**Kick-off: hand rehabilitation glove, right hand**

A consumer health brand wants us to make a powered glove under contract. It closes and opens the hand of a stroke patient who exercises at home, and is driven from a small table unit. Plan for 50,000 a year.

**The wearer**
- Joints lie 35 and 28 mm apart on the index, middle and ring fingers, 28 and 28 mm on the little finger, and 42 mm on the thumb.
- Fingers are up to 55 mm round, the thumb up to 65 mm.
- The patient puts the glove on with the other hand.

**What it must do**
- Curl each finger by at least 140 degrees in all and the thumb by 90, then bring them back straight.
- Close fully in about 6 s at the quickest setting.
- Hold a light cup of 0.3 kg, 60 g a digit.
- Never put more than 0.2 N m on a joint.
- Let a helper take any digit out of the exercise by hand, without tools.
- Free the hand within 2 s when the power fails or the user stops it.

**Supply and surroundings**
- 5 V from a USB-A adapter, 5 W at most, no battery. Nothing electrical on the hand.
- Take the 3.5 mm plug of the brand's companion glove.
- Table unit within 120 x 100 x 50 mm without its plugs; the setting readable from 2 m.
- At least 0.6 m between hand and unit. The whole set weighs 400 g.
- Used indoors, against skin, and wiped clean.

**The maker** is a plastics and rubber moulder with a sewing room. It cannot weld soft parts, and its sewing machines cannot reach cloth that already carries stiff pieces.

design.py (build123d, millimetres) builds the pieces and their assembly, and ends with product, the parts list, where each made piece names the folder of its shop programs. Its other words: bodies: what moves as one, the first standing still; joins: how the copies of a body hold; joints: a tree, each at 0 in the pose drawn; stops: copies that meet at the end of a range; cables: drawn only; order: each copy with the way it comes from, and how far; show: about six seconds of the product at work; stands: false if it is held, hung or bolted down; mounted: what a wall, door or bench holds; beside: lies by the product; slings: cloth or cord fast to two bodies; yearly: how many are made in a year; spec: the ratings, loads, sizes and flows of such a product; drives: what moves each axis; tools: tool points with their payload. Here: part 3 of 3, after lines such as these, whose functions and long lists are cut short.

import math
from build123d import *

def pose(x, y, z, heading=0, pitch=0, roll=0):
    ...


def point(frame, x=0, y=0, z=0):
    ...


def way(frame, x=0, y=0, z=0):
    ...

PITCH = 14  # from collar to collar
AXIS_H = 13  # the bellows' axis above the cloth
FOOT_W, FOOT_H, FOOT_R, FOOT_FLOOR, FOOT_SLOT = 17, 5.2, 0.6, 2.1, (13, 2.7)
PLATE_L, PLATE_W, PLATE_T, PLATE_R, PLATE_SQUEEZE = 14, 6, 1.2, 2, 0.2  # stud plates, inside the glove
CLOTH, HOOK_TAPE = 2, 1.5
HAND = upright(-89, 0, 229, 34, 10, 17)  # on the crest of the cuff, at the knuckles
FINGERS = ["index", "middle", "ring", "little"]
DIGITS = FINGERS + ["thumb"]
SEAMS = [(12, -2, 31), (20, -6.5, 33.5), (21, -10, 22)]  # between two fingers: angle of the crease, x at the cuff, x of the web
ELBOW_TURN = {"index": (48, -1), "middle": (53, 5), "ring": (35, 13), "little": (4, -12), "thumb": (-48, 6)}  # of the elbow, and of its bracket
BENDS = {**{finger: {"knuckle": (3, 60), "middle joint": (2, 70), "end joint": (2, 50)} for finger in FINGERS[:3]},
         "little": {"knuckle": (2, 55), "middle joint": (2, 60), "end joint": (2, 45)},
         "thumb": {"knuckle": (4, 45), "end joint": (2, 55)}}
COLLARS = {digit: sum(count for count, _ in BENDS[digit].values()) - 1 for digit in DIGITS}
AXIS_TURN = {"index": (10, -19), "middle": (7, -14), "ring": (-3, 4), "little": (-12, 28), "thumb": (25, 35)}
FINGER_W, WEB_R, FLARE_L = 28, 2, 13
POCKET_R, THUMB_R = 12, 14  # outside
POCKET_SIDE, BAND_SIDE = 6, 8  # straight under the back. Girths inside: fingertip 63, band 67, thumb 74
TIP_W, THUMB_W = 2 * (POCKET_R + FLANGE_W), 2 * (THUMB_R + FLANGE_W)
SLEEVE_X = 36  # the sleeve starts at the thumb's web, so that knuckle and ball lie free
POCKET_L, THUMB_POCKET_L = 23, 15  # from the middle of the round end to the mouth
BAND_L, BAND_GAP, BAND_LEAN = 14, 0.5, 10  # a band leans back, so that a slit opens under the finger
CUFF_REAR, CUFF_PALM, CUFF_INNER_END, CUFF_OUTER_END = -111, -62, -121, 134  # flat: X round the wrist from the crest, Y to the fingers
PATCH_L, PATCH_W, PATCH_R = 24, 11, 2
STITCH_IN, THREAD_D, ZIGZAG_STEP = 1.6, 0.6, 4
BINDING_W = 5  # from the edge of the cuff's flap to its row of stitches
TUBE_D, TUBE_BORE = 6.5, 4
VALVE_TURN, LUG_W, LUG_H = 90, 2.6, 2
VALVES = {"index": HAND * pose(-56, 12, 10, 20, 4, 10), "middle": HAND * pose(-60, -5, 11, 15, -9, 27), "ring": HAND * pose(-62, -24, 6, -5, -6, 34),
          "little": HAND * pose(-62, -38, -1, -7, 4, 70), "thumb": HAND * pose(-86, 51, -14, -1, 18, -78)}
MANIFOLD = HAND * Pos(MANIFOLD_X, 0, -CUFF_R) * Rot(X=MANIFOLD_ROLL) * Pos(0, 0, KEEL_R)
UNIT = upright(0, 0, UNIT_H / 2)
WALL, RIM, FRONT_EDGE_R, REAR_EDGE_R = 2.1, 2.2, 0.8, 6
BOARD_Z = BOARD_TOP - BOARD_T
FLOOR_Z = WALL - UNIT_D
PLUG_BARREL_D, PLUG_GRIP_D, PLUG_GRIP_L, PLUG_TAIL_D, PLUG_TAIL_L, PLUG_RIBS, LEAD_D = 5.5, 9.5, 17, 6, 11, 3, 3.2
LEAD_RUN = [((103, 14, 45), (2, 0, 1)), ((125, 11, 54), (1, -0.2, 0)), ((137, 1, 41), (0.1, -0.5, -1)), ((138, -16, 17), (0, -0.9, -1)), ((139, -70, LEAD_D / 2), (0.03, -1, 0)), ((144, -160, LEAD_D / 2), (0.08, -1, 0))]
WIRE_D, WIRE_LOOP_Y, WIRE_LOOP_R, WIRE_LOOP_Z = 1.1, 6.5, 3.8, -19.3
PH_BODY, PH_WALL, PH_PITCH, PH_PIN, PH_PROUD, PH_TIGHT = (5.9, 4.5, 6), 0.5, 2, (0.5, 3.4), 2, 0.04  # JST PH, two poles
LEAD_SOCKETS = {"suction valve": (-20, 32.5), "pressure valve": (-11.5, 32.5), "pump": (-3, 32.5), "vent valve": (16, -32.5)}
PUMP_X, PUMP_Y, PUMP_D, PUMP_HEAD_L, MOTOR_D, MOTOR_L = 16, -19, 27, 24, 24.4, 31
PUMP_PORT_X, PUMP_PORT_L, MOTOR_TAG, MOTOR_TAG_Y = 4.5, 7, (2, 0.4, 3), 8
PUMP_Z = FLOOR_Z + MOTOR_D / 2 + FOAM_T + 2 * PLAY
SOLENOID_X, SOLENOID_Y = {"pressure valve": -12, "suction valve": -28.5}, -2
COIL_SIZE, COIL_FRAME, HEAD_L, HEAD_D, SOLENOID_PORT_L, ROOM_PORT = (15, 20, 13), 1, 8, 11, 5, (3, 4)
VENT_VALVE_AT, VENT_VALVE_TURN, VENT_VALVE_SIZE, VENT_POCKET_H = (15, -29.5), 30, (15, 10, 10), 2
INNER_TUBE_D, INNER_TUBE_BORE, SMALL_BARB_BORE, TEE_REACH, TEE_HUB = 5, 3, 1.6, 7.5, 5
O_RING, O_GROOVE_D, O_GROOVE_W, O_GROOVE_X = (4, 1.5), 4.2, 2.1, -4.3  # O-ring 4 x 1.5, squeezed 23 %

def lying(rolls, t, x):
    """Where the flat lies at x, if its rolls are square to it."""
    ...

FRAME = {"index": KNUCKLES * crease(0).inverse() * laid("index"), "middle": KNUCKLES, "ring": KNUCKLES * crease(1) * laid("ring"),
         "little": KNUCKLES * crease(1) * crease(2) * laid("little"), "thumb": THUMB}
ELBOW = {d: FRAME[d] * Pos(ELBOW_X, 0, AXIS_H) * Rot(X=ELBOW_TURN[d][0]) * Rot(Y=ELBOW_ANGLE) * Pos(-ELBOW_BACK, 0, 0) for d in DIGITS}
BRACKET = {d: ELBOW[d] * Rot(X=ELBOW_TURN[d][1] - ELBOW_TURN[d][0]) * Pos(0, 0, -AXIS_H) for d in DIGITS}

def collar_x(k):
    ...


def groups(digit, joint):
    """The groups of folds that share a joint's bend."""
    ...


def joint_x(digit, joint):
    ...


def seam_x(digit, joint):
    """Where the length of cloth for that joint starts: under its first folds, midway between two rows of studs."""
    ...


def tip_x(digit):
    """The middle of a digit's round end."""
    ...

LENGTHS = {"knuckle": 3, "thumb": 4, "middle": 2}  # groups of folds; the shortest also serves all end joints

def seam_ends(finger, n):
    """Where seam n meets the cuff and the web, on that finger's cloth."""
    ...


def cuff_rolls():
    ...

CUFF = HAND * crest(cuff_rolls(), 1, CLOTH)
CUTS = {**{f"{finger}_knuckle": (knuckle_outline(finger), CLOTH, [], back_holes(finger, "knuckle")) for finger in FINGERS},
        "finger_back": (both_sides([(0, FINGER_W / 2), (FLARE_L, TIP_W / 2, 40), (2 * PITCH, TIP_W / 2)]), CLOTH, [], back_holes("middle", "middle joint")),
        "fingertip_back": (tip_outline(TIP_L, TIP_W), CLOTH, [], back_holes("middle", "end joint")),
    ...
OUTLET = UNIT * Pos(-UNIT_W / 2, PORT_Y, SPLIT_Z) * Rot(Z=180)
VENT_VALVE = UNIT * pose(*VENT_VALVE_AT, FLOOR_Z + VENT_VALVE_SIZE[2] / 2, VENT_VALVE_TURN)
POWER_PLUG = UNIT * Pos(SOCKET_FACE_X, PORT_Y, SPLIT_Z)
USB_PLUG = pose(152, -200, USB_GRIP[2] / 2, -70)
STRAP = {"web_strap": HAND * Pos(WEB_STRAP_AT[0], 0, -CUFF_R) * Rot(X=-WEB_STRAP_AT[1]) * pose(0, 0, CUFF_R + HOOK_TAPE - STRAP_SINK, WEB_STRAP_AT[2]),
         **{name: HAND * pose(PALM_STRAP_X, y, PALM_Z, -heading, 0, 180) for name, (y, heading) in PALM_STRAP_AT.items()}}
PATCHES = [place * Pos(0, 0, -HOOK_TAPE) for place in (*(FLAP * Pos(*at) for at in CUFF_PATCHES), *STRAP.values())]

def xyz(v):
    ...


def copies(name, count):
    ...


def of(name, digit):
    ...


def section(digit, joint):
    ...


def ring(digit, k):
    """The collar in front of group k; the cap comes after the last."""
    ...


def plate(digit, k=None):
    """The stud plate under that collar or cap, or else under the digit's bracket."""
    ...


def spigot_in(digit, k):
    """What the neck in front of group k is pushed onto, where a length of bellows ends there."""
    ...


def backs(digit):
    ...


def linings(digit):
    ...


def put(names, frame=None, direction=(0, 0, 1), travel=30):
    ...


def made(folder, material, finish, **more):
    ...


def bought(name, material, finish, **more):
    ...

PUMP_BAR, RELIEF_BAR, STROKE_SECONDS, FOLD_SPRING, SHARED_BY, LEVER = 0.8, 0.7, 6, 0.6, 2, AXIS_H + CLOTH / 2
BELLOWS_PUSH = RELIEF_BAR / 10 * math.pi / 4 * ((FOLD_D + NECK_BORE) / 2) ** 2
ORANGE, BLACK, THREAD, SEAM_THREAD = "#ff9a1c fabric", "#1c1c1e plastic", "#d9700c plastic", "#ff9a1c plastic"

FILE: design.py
def torque(angle, turn):
    """What is left at that bend, about an axis that is turned from the cloth's."""
    lever = LEVER * math.prod(math.cos(math.radians(a)) for a in turn)
    return round((BELLOWS_PUSH - FOLD_SPRING * math.radians(angle) * lever / SHARED_BY) * lever / 1000, 3)


bodies, joints, drives, slings, joins, actuator_steps, plate_steps = {"frame": []}, [], [], [], [], {}, {}

for digit in DIGITS:
    frame, cloths, lengths = FRAME[digit], backs(digit), [section(digit, name) for name in BENDS[digit]]
    links = ["frame"] + [f"{digit} {link}" for link in ("first link", "middle link", "tip link") if digit != "thumb" or link != "middle link"]
    elbow_copy, bracket_copy, clips = of("Inlet elbow", digit), of("Root bracket", digit), [ring(digit, k) for k in range(COLLARS[digit] + 1)]
    bodies.update({link: [] for link in links[1:]})
    threading = [put(elbow_copy)]
    for n, (name, (_, angle)) in enumerate(BENDS[digit].items()):
        joint, x, turn = f"{digit} {name}", joint_x(digit, name), (0, 0) if n else AXIS_TURN[digit]
        bodies[links[n]].append(lengths[n])
        bodies[links[n + 1]].append(cloths[n])
        for k in groups(digit, name):
            bodies[links[n + (collar_x(k) >= x)]] += [clips[k], plate(digit, k)]
            joins += [[plate(digit, k), clips[k], "glue"], [plate(digit, k), cloths[n], "press"]]
        behind, last = groups(digit, name)[0] - 1, groups(digit, name)[-1]
        grips = [clips[behind] if n else of("Root ring", digit), *clips[behind + 1:last + 1]]
        bodies[links[n + 1]].append(spigot_in(digit, last))
        joins += [[lengths[n], other, "press"] for other in (spigot_in(digit, behind), spigot_in(digit, last), *grips)]
        # A length goes onto the spigot behind it. Rings and collars are then threaded over its soft folds, and the first of them clamps that joint.
        threading += [put(lengths[n], frame, (1, 0, 0), 12), *[{"put": [grip], "along": lengths[n]} for grip in grips[:-1]], put(spigot_in(digit, last), frame, (1, 0, 0), 12)]
        joints.append({"name": joint, "type": "hinge", "on": links[n], "moves": links[n + 1], "at": xyz(point(frame, x, 0, -CLOTH / 2)),
                       "axis": xyz(way(frame * Rot(X=turn[0]) * Rot(Z=turn[1]), 0, 1)), "range": [0, angle], "flexes": cloths[n]})
        # One pump drives all joints at once, and only a finger's valve takes its joints out
        drives.append({"joint": joint, "by": [lengths[n], cloths[n]], "rated": torque(angle, turn), "peak": torque(0, turn), "speed": round(angle / STROKE_SECONDS, 1)})
        slings.append([lengths[n], links[n], links[n + 1]])
    joins += [[of("Tip plug", digit), clips[-1], "glue"], [plate(digit), bracket_copy, "glue"]]  # bracket and plate shut the cuff in between them
    joins += [[a, b, "sew"] for a, b in zip(["Cuff-1"] + cloths, cloths)]
    band_copy, pocket_copy = linings(digit)
    bodies[links[-2]].append(band_copy)
    bodies[links[-1]].append(pocket_copy)
    slings.append([pocket_copy, links[-2], links[-1]])  # it reaches over the end joint, and creases there
    joins += [[band_copy, cloth, "sew"] for cloth in cloths[-2:]] + [[pocket_copy, cloths[-1], "sew"], [of("Valve plug", digit), of("Valve barrel", digit), "snap"]]
    feed, branch, valve = f"{digit.title()} feed tube-1", f"{digit.title()} tube-1", of("Valve barrel", digit)
    joins += [[feed, "Distributor-1", "press"], [feed, valve, "press"], [branch, valve, "press"], [branch, elbow_copy, "press"]]  # over barbs
    bodies[f"{digit} valve plug"] = [of("Valve plug", digit), of("Valve seal", digit)]
    joints.append({"name": f"{digit} valve", "type": "hinge", "on": "frame", "moves": f"{digit} valve plug", "at": xyz(VALVES[digit].position),
                   "axis": xyz(way(VALVES[digit], 0, 0, 1)), "range": [0, VALVE_TURN], "holds_by": [of("Valve seal", digit), valve]})
    # The actuator is built on the bench and tried for leaks. Its bracket goes over the lugs and is turned; once on the cuff it cannot turn back.
    twist = ELBOW_TURN[digit][0] - ELBOW_TURN[digit][1]
    bayonet = {"at": xyz(ELBOW[digit].position), "axis": xyz(way(ELBOW[digit], 1)), "angle": twist - math.copysign(90, twist)}
    actuator_steps[digit] = [{"group": f"{digit} bellows", "steps": [*threading, put(clips[-1], frame, (1, 0, 0), 12), {**put(bracket_copy, BRACKET[digit], (-1, 0, 0), 15), "turn": bayonet}]},
                             put(f"@{digit} bellows", frame, travel=40)]
    # A mandrel carries the plates into the finished finger, lifts their studs through the holes, and backs them until the cement has set.
    mouth = SLEEVE_X if digit == "thumb" else tip_x(digit) - POCKET_L - BAND_L
    inside = [k for k in range(COLLARS[digit] + 1) if collar_x(k) + 2 * PLATE_W > mouth]
    drop = xyz(way(frame, 0, 0, -1) * (CLOTH + FOOT_FLOOR + 1))
    plate_steps[digit] = [*[{"put": [plate(digit, k)], "path": [drop, xyz(way(frame, -1) * (collar_x(k) + PITCH - mouth)), xyz(way(frame, 0, 0, -1) * 20)]} for k in inside[::-1]],
                          put([plate(digit, k) for k in range(inside[0])], frame, (0, 0, -1), 10), put(plate(digit), BRACKET[digit], (0, 0, -1), 10)]
joins += [[backs(a)[0], backs(b)[0], "sew"] for a, b in zip(FINGERS, FINGERS[1:])]  # along the webs
slings.append(["Thumb sleeve-1", "frame", "thumb first link"])
straps = {"Web strap-1": "Thumb sleeve-1", "Thumb strap-1": "Thumb sleeve-1", "Index strap-1": "Index knuckle-1", "Ring strap-1": "Little knuckle-1"}
patches = copies("Hook patch", len(PATCHES))
joins += [[strap, root, "sew"] for strap, root in straps.items()] + [[patch, cloth, "sew"] for patch, cloth in zip(patches, ["Cuff-1"] * 2 + [*straps])]
joins += [[patch, "Cuff-1", "sew"] for patch in [*patches[2:], "Manifold pad-1"]]  # these only hook into the cuff's loops, and peel off
joins += [[name, "Cuff-1", "sew"] for name in ("Index strap-1", "Ring strap-1")]  # in the seam along its front edge
joins += [[plug, "Distributor-1", "glue"] for plug in copies("Distributor plug", 2)]
joins += [[tube_copy, end, "press"] for tube_copy, ends in {
    "Hose-1": ("Distributor-1", "Hose plug-1"), "Pressure tube-1": ("Pump head-1", "Solenoid head-1"), "Suction tube-1": ("Pump head-1", "Solenoid head-2"),
    "Link tube-1": ("Solenoid head-1", "Tee-1"), "Link tube-2": ("Solenoid head-2", "Cross-1"), "Cross tube-1": ("Tee-1", "Cross-1"), "Vent tube-1": ("Tee-1", "Vent valve-1"),
    "Relief tube-1": ("Cross-1", "Relief valve-1"), "Outlet tube-1": ("Cross-1", "Air outlet-1"), "O-ring-1": ("Hose plug-1", "Air outlet-1")}.items() for end in ends]
lead_sockets, lead_plugs = copies("Lead socket", len(LEAD_SOCKETS)), copies("Lead plug", len(LEAD_SOCKETS))
joins += [[name, "Board-1", "solder"] for name in ["Power socket-1", "Mirror socket-1", *lead_sockets, *copies("Touch spring", 3)]]
# The plugs are held by their sprung contacts and friction ribs, and pull out by hand
joins += [[plug, socket, "press"] for plug, socket in zip(lead_plugs, lead_sockets)] + [["Power plug-1", "Power socket-1", "press"]]
# The glue here is a self-adhesive back or a double-sided tape
joins += [["Manifold pad-1", "Manifold base-1", "glue"], ["Valve tag-1", "Thumb feed tube-1", "glue"], ["Pump foam-1", "Pump motor-1", "glue"],
          ["Lens-1", "Face stencil-1", "glue"], ["Face stencil-1", "Front shell-1", "glue"], ["Vent valve-1", "Rear shell-1", "glue"]]
joins += [[name, "Rear shell-1", "glue"] for name in copies("Foot", 4)]

manifold_steps = [put("Manifold base-1"),
                  {"group": "distributor", "steps": [put("Distributor-1"), put("Distributor plug-1", MANIFOLD, (0, -1, 0)), put("Distributor plug-2", MANIFOLD, (0, 1, 0)),
                                                     *[put(f"{f.title()} feed tube-1", MANIFOLD, (1, 0, 0), 12) for f in FINGERS],
                                                     put("Thumb feed tube-1", MANIFOLD, (-1, 0, 0), 12), put("Hose-1", MANIFOLD, (-1, 0, 0), 12),
                                                     put("Hose plug-1", OUTLET, (-1, 0, 0), 12), put("O-ring-1", OUTLET, (-1, 0, 0), 12)]},
                  put("@distributor", MANIFOLD), put("Manifold cover-1", MANIFOLD), put(copies("Small screw", 2), MANIFOLD, (0, 0, -1), 12), put("Manifold pad-1", MANIFOLD, (0, 0, -1))]
valve_steps = [step for d in DIGITS for step in (
    {"group": f"{d} valve", "steps": [put(of("Valve plug", d)), put(of("Valve seal", d), VALVES[d], (0, 0, -1)), put(of("Valve barrel", d), VALVES[d], (0, 0, -1)),
                                      put(f"{d.title()} tube-1", VALVES[d], (1, 0, 0), 10)]}, put(f"@{d} valve", VALVES[d]))]  # its soft tubes are bent onto their barbs
unit_steps = [put("Rear shell-1"),
              {"group": "air set", "steps": [put(["Pump head-1", "Pump motor-1"]), put("Pump foam-1", UNIT, (0, 1, 0), 40), put("Pressure tube-1", UNIT, (0, -1, 0)), put("Suction tube-1", UNIT, (0, -1, 0)),
                                             *[put([f"Solenoid head-{k}", f"Solenoid coil-{k}"], UNIT, (0, 0, -1)) for k in (1, 2)], put(copies("Link tube", 2), UNIT, (0, -1, 0)),
                                             {"group": "fittings", "steps": [put("Cross-1"), put("Cross tube-1", UNIT, (1, 0, 0)), put("Tee-1", UNIT, (1, 0, 0)),
                                                                             put("Vent tube-1", UNIT, (0, -1, 0)), put("Vent valve-1", VENT_VALVE, (1, 0, 0)),
                                                                             put("Relief tube-1", UNIT, (-1, 0, 0)), put("Relief valve-1", UNIT, (0, 1, 0)),
                                                                             put("Outlet tube-1", UNIT, (0, -1, 0)), put("Air outlet-1", UNIT, (-1, 0, 0))]},
                                             put("@fittings", UNIT, (0, -1, 0), 60)]},
              put("@air set", UNIT, travel=50), put("Pump clamp-1", UNIT), put([f"Small screw-{k}" for k in (7, 8, 9)], UNIT),
              {"group": "board", "steps": [put("Board-1"), put(copies("Touch spring", 3), UNIT), put(["Power socket-1", "Mirror socket-1", *lead_sockets], UNIT, (0, 0, -1)), put("Light mask-1", UNIT)]},
              {"group": "front", "steps": [put("Front shell-1"), put("Face stencil-1", UNIT), put("Lens-1", UNIT), put("Diffuser-1", UNIT, (0, 0, -1)), put("@board", UNIT, (0, 0, -1)),
                                           put([f"Small screw-{k}" for k in (3, 4, 5, 6)], UNIT, (0, 0, -1)), put(lead_plugs, UNIT, (0, 0, -1))]},
              put("@front", UNIT, travel=40), put(copies("Case screw", 4), UNIT, (0, 0, -1), 40), put(copies("Foot", 4), UNIT, (0, 0, -1))]
order = [put("Cuff-1"), put(["Hook patch-1", "Hook patch-2"], HAND, (-1, 0, 0), 60),
         *[put(name, FRAME[d]) for d in DIGITS for name in backs(d)],
         *[put(name, FRAME[d], (1, 0, -0.3), 60) for d in DIGITS for name in linings(d)],
         *[put(name, place) for patch, strap, place in zip(patches[2:], straps, STRAP.values()) for name in (patch, strap)],
         *[step for d in [*FINGERS[::-1], "thumb"] for step in actuator_steps[d] + plate_steps[d]],
         {"group": "manifold", "steps": manifold_steps}, put("@manifold", MANIFOLD), *valve_steps, put("Valve tag-1", VALVES["thumb"], (0, 1, 0)),
         {"group": "pump unit", "steps": unit_steps}, put("@pump unit", UNIT, (1, 0, 0)), put("Power plug-1", UNIT, (1, 0, 0)), put("USB plug-1", USB_PLUG)]


def curl(digits, share):
    return {f"{d} {name}": round(share * angle) for d in digits for name, (_, angle) in BENDS[d].items()}


def turn_valves(digits, angle):
    return {f"{d} valve": angle for d in digits}


def run(frame, *stops, body="frame"):
    """Points (x, y, z) of a cable, each with its direction."""
    return [[body, xyz(point(frame, *at)), xyz(way(frame, *direction))] for at, direction in stops]


def wires(socket, ends):
    """The red and the black lead from a plug on the board."""
    x, y = LEAD_SOCKETS[socket]
    return [{"d": WIRE_D, "finish": f"{colour} plastic", "through": run(UNIT, ((x + side * PH_PITCH / 2, y, BOARD_Z - PH_BODY[2] - PH_PROUD), (0, 0, -1)), *stops)}
            for colour, side, stops in zip(("red", "black"), (1, -1), ends)]


def slack(x):
    """Forward over the valves and back: with this loop the front lifts far enough to unplug the lead."""
    top, low = WIRE_LOOP_Z + WIRE_LOOP_R, WIRE_LOOP_Z - WIRE_LOOP_R
    return [((x, WIRE_LOOP_Y + 14, top - 2), (0, -1, 0.15)), ((x, WIRE_LOOP_Y, top), (0, -1, 0)), ((x, WIRE_LOOP_Y - WIRE_LOOP_R, WIRE_LOOP_Z), (0, 0, -1)), ((x, WIRE_LOOP_Y, low), (0, 1, 0))]


def coil_ends(name):
    """Back over the clamp, and round into the rear of the coil."""
    y, z = SOLENOID_Y + HEAD_L / 2 + COIL_SIZE[1], WIRE_LOOP_Z - WIRE_LOOP_R
    r = 3 * WIRE_D
    return [[*slack(x), ((x, y, z), (0, 1, 0)), ((x, y + r, z - r), (0, 0, -1)), ((x, y, z - 2 * r), (0, -1, 0))] for x in (SOLENOID_X[name] + side * PH_PITCH / 2 for side in (1, -1))]


def vent_ends():
    """Over the suction tube, and in a wide loop back under it."""
    rear = pose(*VENT_VALVE_AT, 0, VENT_VALVE_TURN) * Pos(VENT_VALVE_SIZE[0] / 2, 0, 0)
    top, low = WIRE_LOOP_Z - 1, FLOOR_Z + VENT_VALVE_SIZE[2] / 2
    bend, r = 2 * WIRE_LOOP_R, (top - low) / 2
    loop = [(bend, top, (1, 0, 0)), (bend + r, low + r, (0, 0, -1)), (bend, low, (-1, 0, 0)), (0, low, (-1, 0, 0))]
    return [[(point(rear, x, side * PH_PITCH / 2, z), way(rear, *direction)) for x, z, direction in loop] for side in (-1, 1)]


def motor_ends():
    tag_x, tag_y = PUMP_X - MOTOR_TAG[0] / 2, PUMP_Y + PUMP_HEAD_L + MOTOR_L + MOTOR_TAG[2] / 2
    return [[*slack(x), ((x, tag_y - 8, WIRE_LOOP_Z - WIRE_LOOP_R), (0, 1, 0)), ((tag_x, tag_y, PUMP_Z + side * MOTOR_TAG_Y), (1, 0, 0.3 * side))]
            for side in (1, -1) for x in [SOLENOID_X["pressure valve"] + 2.5 * PH_PITCH + side * PH_PITCH / 2]]


def stitch(digit, x, y, direction):
    """A point of a row of stitches on a digit's back, on the link that carries it."""
    links = ["frame"] + [joint["moves"] for joint in joints if joint["name"] in curl([digit], 1)]
    return run(FRAME[digit], ((x, y, THREAD_D / 4), direction), body=links[sum(x > joint_x(digit, name) for name in BENDS[digit])])[0]


def edge_seam(digit):
    """The row of stitches round a digit's back, from web to web; it goes through the flanges of band and pocket."""
    k, last = DIGITS.index(digit), seam_x(digit, "end joint")
    narrow, wide = FINGER_W / 2 - STITCH_IN, (THUMB_W if digit == "thumb" else TIP_W) / 2 - STITCH_IN

    def edge(side):
        n = k - (side > 0)
        if digit == "thumb":
            row = [(0, narrow, (1, 0)), (PITCH if side > 0 else SLEEVE_X - PITCH, narrow, (1, 0)), (SLEEVE_X + 3, wide, (1, 0))]
        else:
            first = seam_x(digit, "middle joint")
            web = seam_ends(digit, n)[1] if 0 <= n < len(SEAMS) else None
            row = [(web.X - STITCH_IN, abs(web.Y), (0, -1)) if web else (collar_x(0) / 2, narrow, (1, 0)), (first + 1, narrow, (1, 0))]
        return [stitch(digit, x, side * y, (side * -u, -v)) for x, y, (u, v) in row + [(x, wide, (1, 0)) for x in (last, tip_x(digit))]]

    return {"d": THREAD_D, "finish": THREAD, "through": [*edge(-1), stitch(digit, tip_x(digit) + wide, 0, (0, 1)), *edge(1)[::-1]]}


def cuff_seam(digit):
    """The row of stitches along the edge of a digit's back that is sewn to the cuff."""
    corners = [Vector(c[:2]) for c in CUTS[backs(digit)[0][:-2].lower().replace(" ", "_")][0] if c[0] < 0]
    ends = [c + Vector(STITCH_IN, -math.copysign(STITCH_IN, c.Y)) for c in corners]
    ways = [(ends[min(k + 1, len(ends) - 1)] - ends[max(k - 1, 0)]).normalized() for k in range(len(ends))]
    return {"d": THREAD_D, "finish": THREAD, "through": [stitch(digit, p.X, p.Y, (u.X, u.Y)) for p, u in zip(ends, ways)]}


def zigzag(digit, start, end):
    """Stitches that cross a flat seam from side to side."""
    ahead, count = (end - start).normalized(), round((end - start).length / ZIGZAG_STEP)
    stops = [start + (end - start) * k / count + Vector(-ahead.Y, ahead.X) * STITCH_IN * (-1) ** k for k in range(count + 1)]
    return {"d": THREAD_D, "finish": SEAM_THREAD, "through": [stitch(digit, p.X, p.Y, (ahead.X, ahead.Y)) for p in stops]}


def flat_seams(digit):
    """Across a digit's back between its lengths, and along the web toward the next finger."""
    k, rows = DIGITS.index(digit), []
    for joint in list(BENDS[digit])[1:]:
        y = (THUMB_W if digit == "thumb" else TIP_W if joint == "end joint" else FINGER_W) / 2 - STITCH_IN
        rows.append(zigzag(digit, Vector(seam_x(digit, joint), -y), Vector(seam_x(digit, joint), y)))
    if k < len(SEAMS):
        rear, web = seam_ends(digit, k)
        inward = (web - rear).normalized() * STITCH_IN
        rows.append(zigzag(digit, rear + inward, web - inward))
    return rows


def flap_seam():
    """The stitches of the binding round the end of the cuff's flap."""
    r, stops = (CUFF_PALM - CUFF_REAR) / 2, []
    for turn in range(-90, 91, 45):
        at = pose(CUFF_OUTER_END - r, CUFF_REAR + r, CLOTH + THREAD_D / 4, turn) * Pos(r - BINDING_W, 0, 0)
        stops += run(CUFF * lying(cuff_rolls(), CLOTH, at.position.X) * at, ((0, 0, 0), (0, 1, 0)))
    return {"d": THREAD_D, "finish": BLACK, "through": stops}


def box_seam(place):
    """The stitches round a hook patch, on the face of its strap."""
    a, b, r, z = PATCH_L / 2 - 0.5, PATCH_W / 2 - 0.5, PATCH_R, CLOTH + THREAD_D / 4
    half = [((r - a, -b), (1, 0)), ((a - r, -b), (1, 0)), ((a, r - b), (0, 1)), ((a, b - r), (0, 1))]
    stops = [((side * x, side * y, z), (side * u, side * v)) for side in (1, -1) for (x, y), (u, v) in half]
    return {"d": THREAD_D, "finish": THREAD, "through": run(place, *stops, stops[0])}


leads = [{"d": LEAD_D, "finish": "white plastic", "through": run(POWER_PLUG, ((PLUG_GRIP_L + PLUG_TAIL_L, 0, 0), (1, 0, 0))) + run(Location(), *LEAD_RUN) + run(USB_PLUG, ((0, 0, 0), (1, 0, 0)))},
         *wires("pump", motor_ends()), *wires("vent valve", vent_ends()),
         *[wire for name in SOLENOID_X for wire in wires(name, coil_ends(name))]]
threads = [row for d in DIGITS for row in (edge_seam(d), cuff_seam(d), *flat_seams(d))] + [box_seam(place) for place in STRAP.values()] + [flap_seam()]

BRANCH_TUBE, INNER_TUBE = "polyurethane tube 4 x 6.5, 70 Shore A, cut to length", "silicone tube 3 x 5, 60 Shore A, cut to length"
PUMP_NAME = "diaphragm air pump 370, 5 V 2.5 W, 2.5 l/min, +80 and -50 kPa"
SOLENOID_NAME = "solenoid air valve 3/2, normally closed, side port common, -60 to +100 kPa, 5 V 1.1 W"
product = {
    "name": "Pneumatic hand rehabilitation glove with pump unit",
    "yearly": 50000,
    "pieces": {
        # The cloth is neoprene, faced with jersey or with loops
        "Cuff": made("cuff", "fabric", "#151515 fabric"),
        **{name: made(name.lower().replace(" ", "_"), "fabric", ORANGE, flexible=True) for name in (
            "Index knuckle", "Middle knuckle", "Ring knuckle", "Little knuckle", "Finger back", "Fingertip back", "Thumb back", "Thumb tip back")},
        **{name: made(name.lower().replace(" ", "_"), "fabric", ORANGE) for name in (
            "Finger band", "Finger pocket", "Thumb sleeve", "Thumb pocket", "Web strap", "Thumb strap", "Index strap", "Ring strap")},
        "Hook patch": made("hook_patch", "fabric", "#151515 fabric"),
        "Manifold pad": made("manifold_pad", "fabric", "#151515 fabric"),
        # Silicone of 80 Shore A (9 MPa), which tears at 250 % or more
        **{f"Bellows length at {kind}": made(f"bellows_{kind}", "silicone", "#141416 rubber") for kind in LENGTHS},
        **{name: made(name.lower().replace(" ", "_"), "ABS", BLACK) for name in (
            "Inlet elbow", "Root ring", "Coupler", "Tip plug", "Collar", "Tip cap", "Root bracket", "Stud plate", "Manifold base", "Distributor", "Distributor plug", "Pump clamp")},
        "Light mask": made("light_mask", "ABS", "white plastic"),
        "Manifold cover": made("manifold_cover", "ABS", "#2e2e31 plastic"),
        "Valve barrel": made("valve_barrel", "acetal (POM)", "white plastic"),
        "Valve seal": made("valve_seal", "silicone", "#e4e4de rubber"),
        "Valve plug": made("valve_plug", "acetal (POM)", "white plastic"),
        "Valve tag": made("valve_tag", "PET", "white plastic", flexible=True),
        "Front shell": made("front_shell", "ABS", "#f7ab3e plastic"),
        "Rear shell": made("rear_shell", "ABS", "#f7ab3e plastic"),
        "Lens": made("lens", "PC", "#202020 clear"),
        "Face stencil": made("face_stencil", "ABS", "#050505 plastic"),
        "Diffuser": made("diffuser", "PC", "white plastic"),
        "Board": made("board", "FR4", "green"),
        "Touch spring": made("touch_spring", "stainless steel 304", "nickel"),
        "Pump foam": made("pump_foam", "foam", "dark grey foam"),
        "Air outlet": made("air_outlet", "acetal (POM)", BLACK),
        "Hose plug": made("hose_plug", "acetal (POM)", BLACK),
        "O-ring": {"bought": "ORING {}x{}".format(*O_RING)},
        **{f"{d.title()} {name}": bought(BRANCH_TUBE, "TPU", "#141416 rubber", tube=TUBE_D) for d in DIGITS for name in ("feed tube", "tube")},
        "Hose": bought(BRANCH_TUBE, "TPU", "#2a2a2c rubber", tube=TUBE_D),
        **{name: bought(INNER_TUBE, "silicone", "#e4e4de rubber", tube=INNER_TUBE_D) for name in ("Pressure tube", "Suction tube", "Link tube", "Cross tube", "Outlet tube", "Relief tube", "Vent tube")},
        "Pump head": bought(PUMP_NAME, "acetal (POM)", "#e9e6d8 plastic", grams=14),
        "Pump motor": bought(PUMP_NAME, "steel", "zinc steel", grams=46),
        "Solenoid head": bought(SOLENOID_NAME, "acetal (POM)", "white plastic", grams=2),
        "Solenoid coil": bought(SOLENOID_NAME, "steel", "zinc steel", grams=13),
        "Vent valve": bought("solenoid vent valve for air 2/2, normally open, -60 to +100 kPa, barb for 3 mm tube, 5 V 0.3 W", "steel", "zinc steel", grams=7),
        "Relief valve": bought("spring relief valve for air, opens at 70 kPa, 3 l/min, barb for 3 mm tube", "acetal (POM)", "white plastic", grams=0.9),
        "Tee": bought("barbed tee for 3 mm tube", "PP", "white plastic", grams=0.3),
        "Cross": bought("barbed cross for 3 mm tube", "PP", "white plastic", grams=0.4),
        "Power socket": bought("DC barrel socket 5.5 x 2.1, for boards, 24 V 2.5 A", "PBT", "black plastic", grams=1.6),
        "Mirror socket": bought("audio jack socket for boards 3.5 mm, stereo, 5 mm high", "PA6", "black plastic", grams=0.4),
        "Lead socket": bought("header JST B2B-PH-K, 2 A", "PA6", "white plastic", grams=0.1),
        "Lead plug": bought("crimp plug JST PHR-2, 2 A", "PA6", "white plastic", grams=0.1),
        "Power plug": bought("DC barrel plug 5.5 x 2.1, moulded on the power lead, 5 V 2 A", "PVC", "white plastic", grams=4),
        "USB plug": bought("USB-A plug, moulded on the power lead, 5 V 2 A", "PVC", "white plastic", grams=6),
        "Small screw": {"bought": "TAPPING 2.2x6"},
        "Case screw": {"bought": "TAPPING 2.9x9.5"},
        "Foot": {"bought": "FOOT 10x2"},
    },
    "bodies": bodies, "joints": joints, "drives": drives, "slings": slings, "joins": joins, "order": order,
    "stops": [{"joint": f"{d} valve", "at": at, "between": [of("Valve plug", d), of("Valve barrel", d)]} for d in DIGITS for at in (0, VALVE_TURN)],
    "tools": [{"on": of("Tip cap", d), "at": xyz(point(FRAME[d], tip_x(d), 0, -CLOTH - POCKET_SIDE - (THUMB_R if d == "thumb" else POCKET_R))), "payload_kg": 0.06} for d in DIGITS],
    "stands": False, "mounted": ["Cuff-1"], "beside": ["USB plug-1"],
    # Supply: 5 V, 2 A from a USB adapter by the white lead to the power socket J1. In its plus lie the resettable fuse F1 (1.5 A),
    # a diode against a reversed plug, and a switch that cuts off above 5.7 V, so that an adapter of 9 to 24 V does no harm.
    #   pump, 0.5 A: low-side switch Q1, header J3, two wires
    #   pressure valve, 0.22 A: Q2, header J4, two wires; suction valve, 0.22 A: Q3, header J5, two wires; vent valve, 0.06 A: Q4, header J6, two wires
    #   controller U1, lamps and buzzer (Q5), 0.15 A: on the board; three touch springs and the mirror socket J2 are its inputs
    # Air: the pump's outlet is on the common port of the pressure valve, and its inlet on that of the suction valve. Without current each
    # joins its side of the pump to the room, and with current to the glove. The vent valve joins the glove to the room unless it has current.
    #   vent and pressure valve on: the pump fills the glove, up to the relief valve's 70 kPa; vent and suction valve on: it empties it
    #   vent valve alone: the glove is held
    #   supply lost, power key touched, or U1 reset by its watchdog: all four gates fall, and the vent valve lets out pressure or vacuum within a second
    # No wire runs to the glove.
    "cables": leads + threads,
    "show": [{"light": True, "seconds": 0.2}, {"move": {**curl(FINGERS, 0.5), **curl(["thumb"], 0.9)}, "seconds": 1}, {"move": curl(DIGITS, 0), "seconds": 0.8},
             {"move": turn_valves(["thumb"], VALVE_TURN), "seconds": 0.3}, {"move": curl(FINGERS, 0.72), "seconds": 1.1}, {"move": curl(FINGERS, 0), "seconds": 0.9},
             {"move": {**turn_valves(["thumb"], 0), **turn_valves(FINGERS[1:], VALVE_TURN)}, "seconds": 0.4},
             {"move": {**curl(["index"], 0.54), **curl(["thumb"], 0.3)}, "seconds": 1}, {"move": curl(["index", "thumb"], 0), "seconds": 0.8},
             {"move": turn_valves(FINGERS[1:], 0), "seconds": 0.3}],
    "spec": {"grams": 400, "volts": 5, "watts": 5, "loads": [{"in": "Distributor-1", "bar": PUMP_BAR}],
             "flows": [{"of": "air", "bar": PUMP_BAR, "in": xyz(point(OUTLET, -WALL)), "out": xyz(point(FRAME[d], COLLARS[d] * PITCH, 0, AXIS_H)),
                        "open": {f"{d} valve": 0}, "shut": {f"{d} valve": VALVE_TURN}} for d in DIGITS]},
}
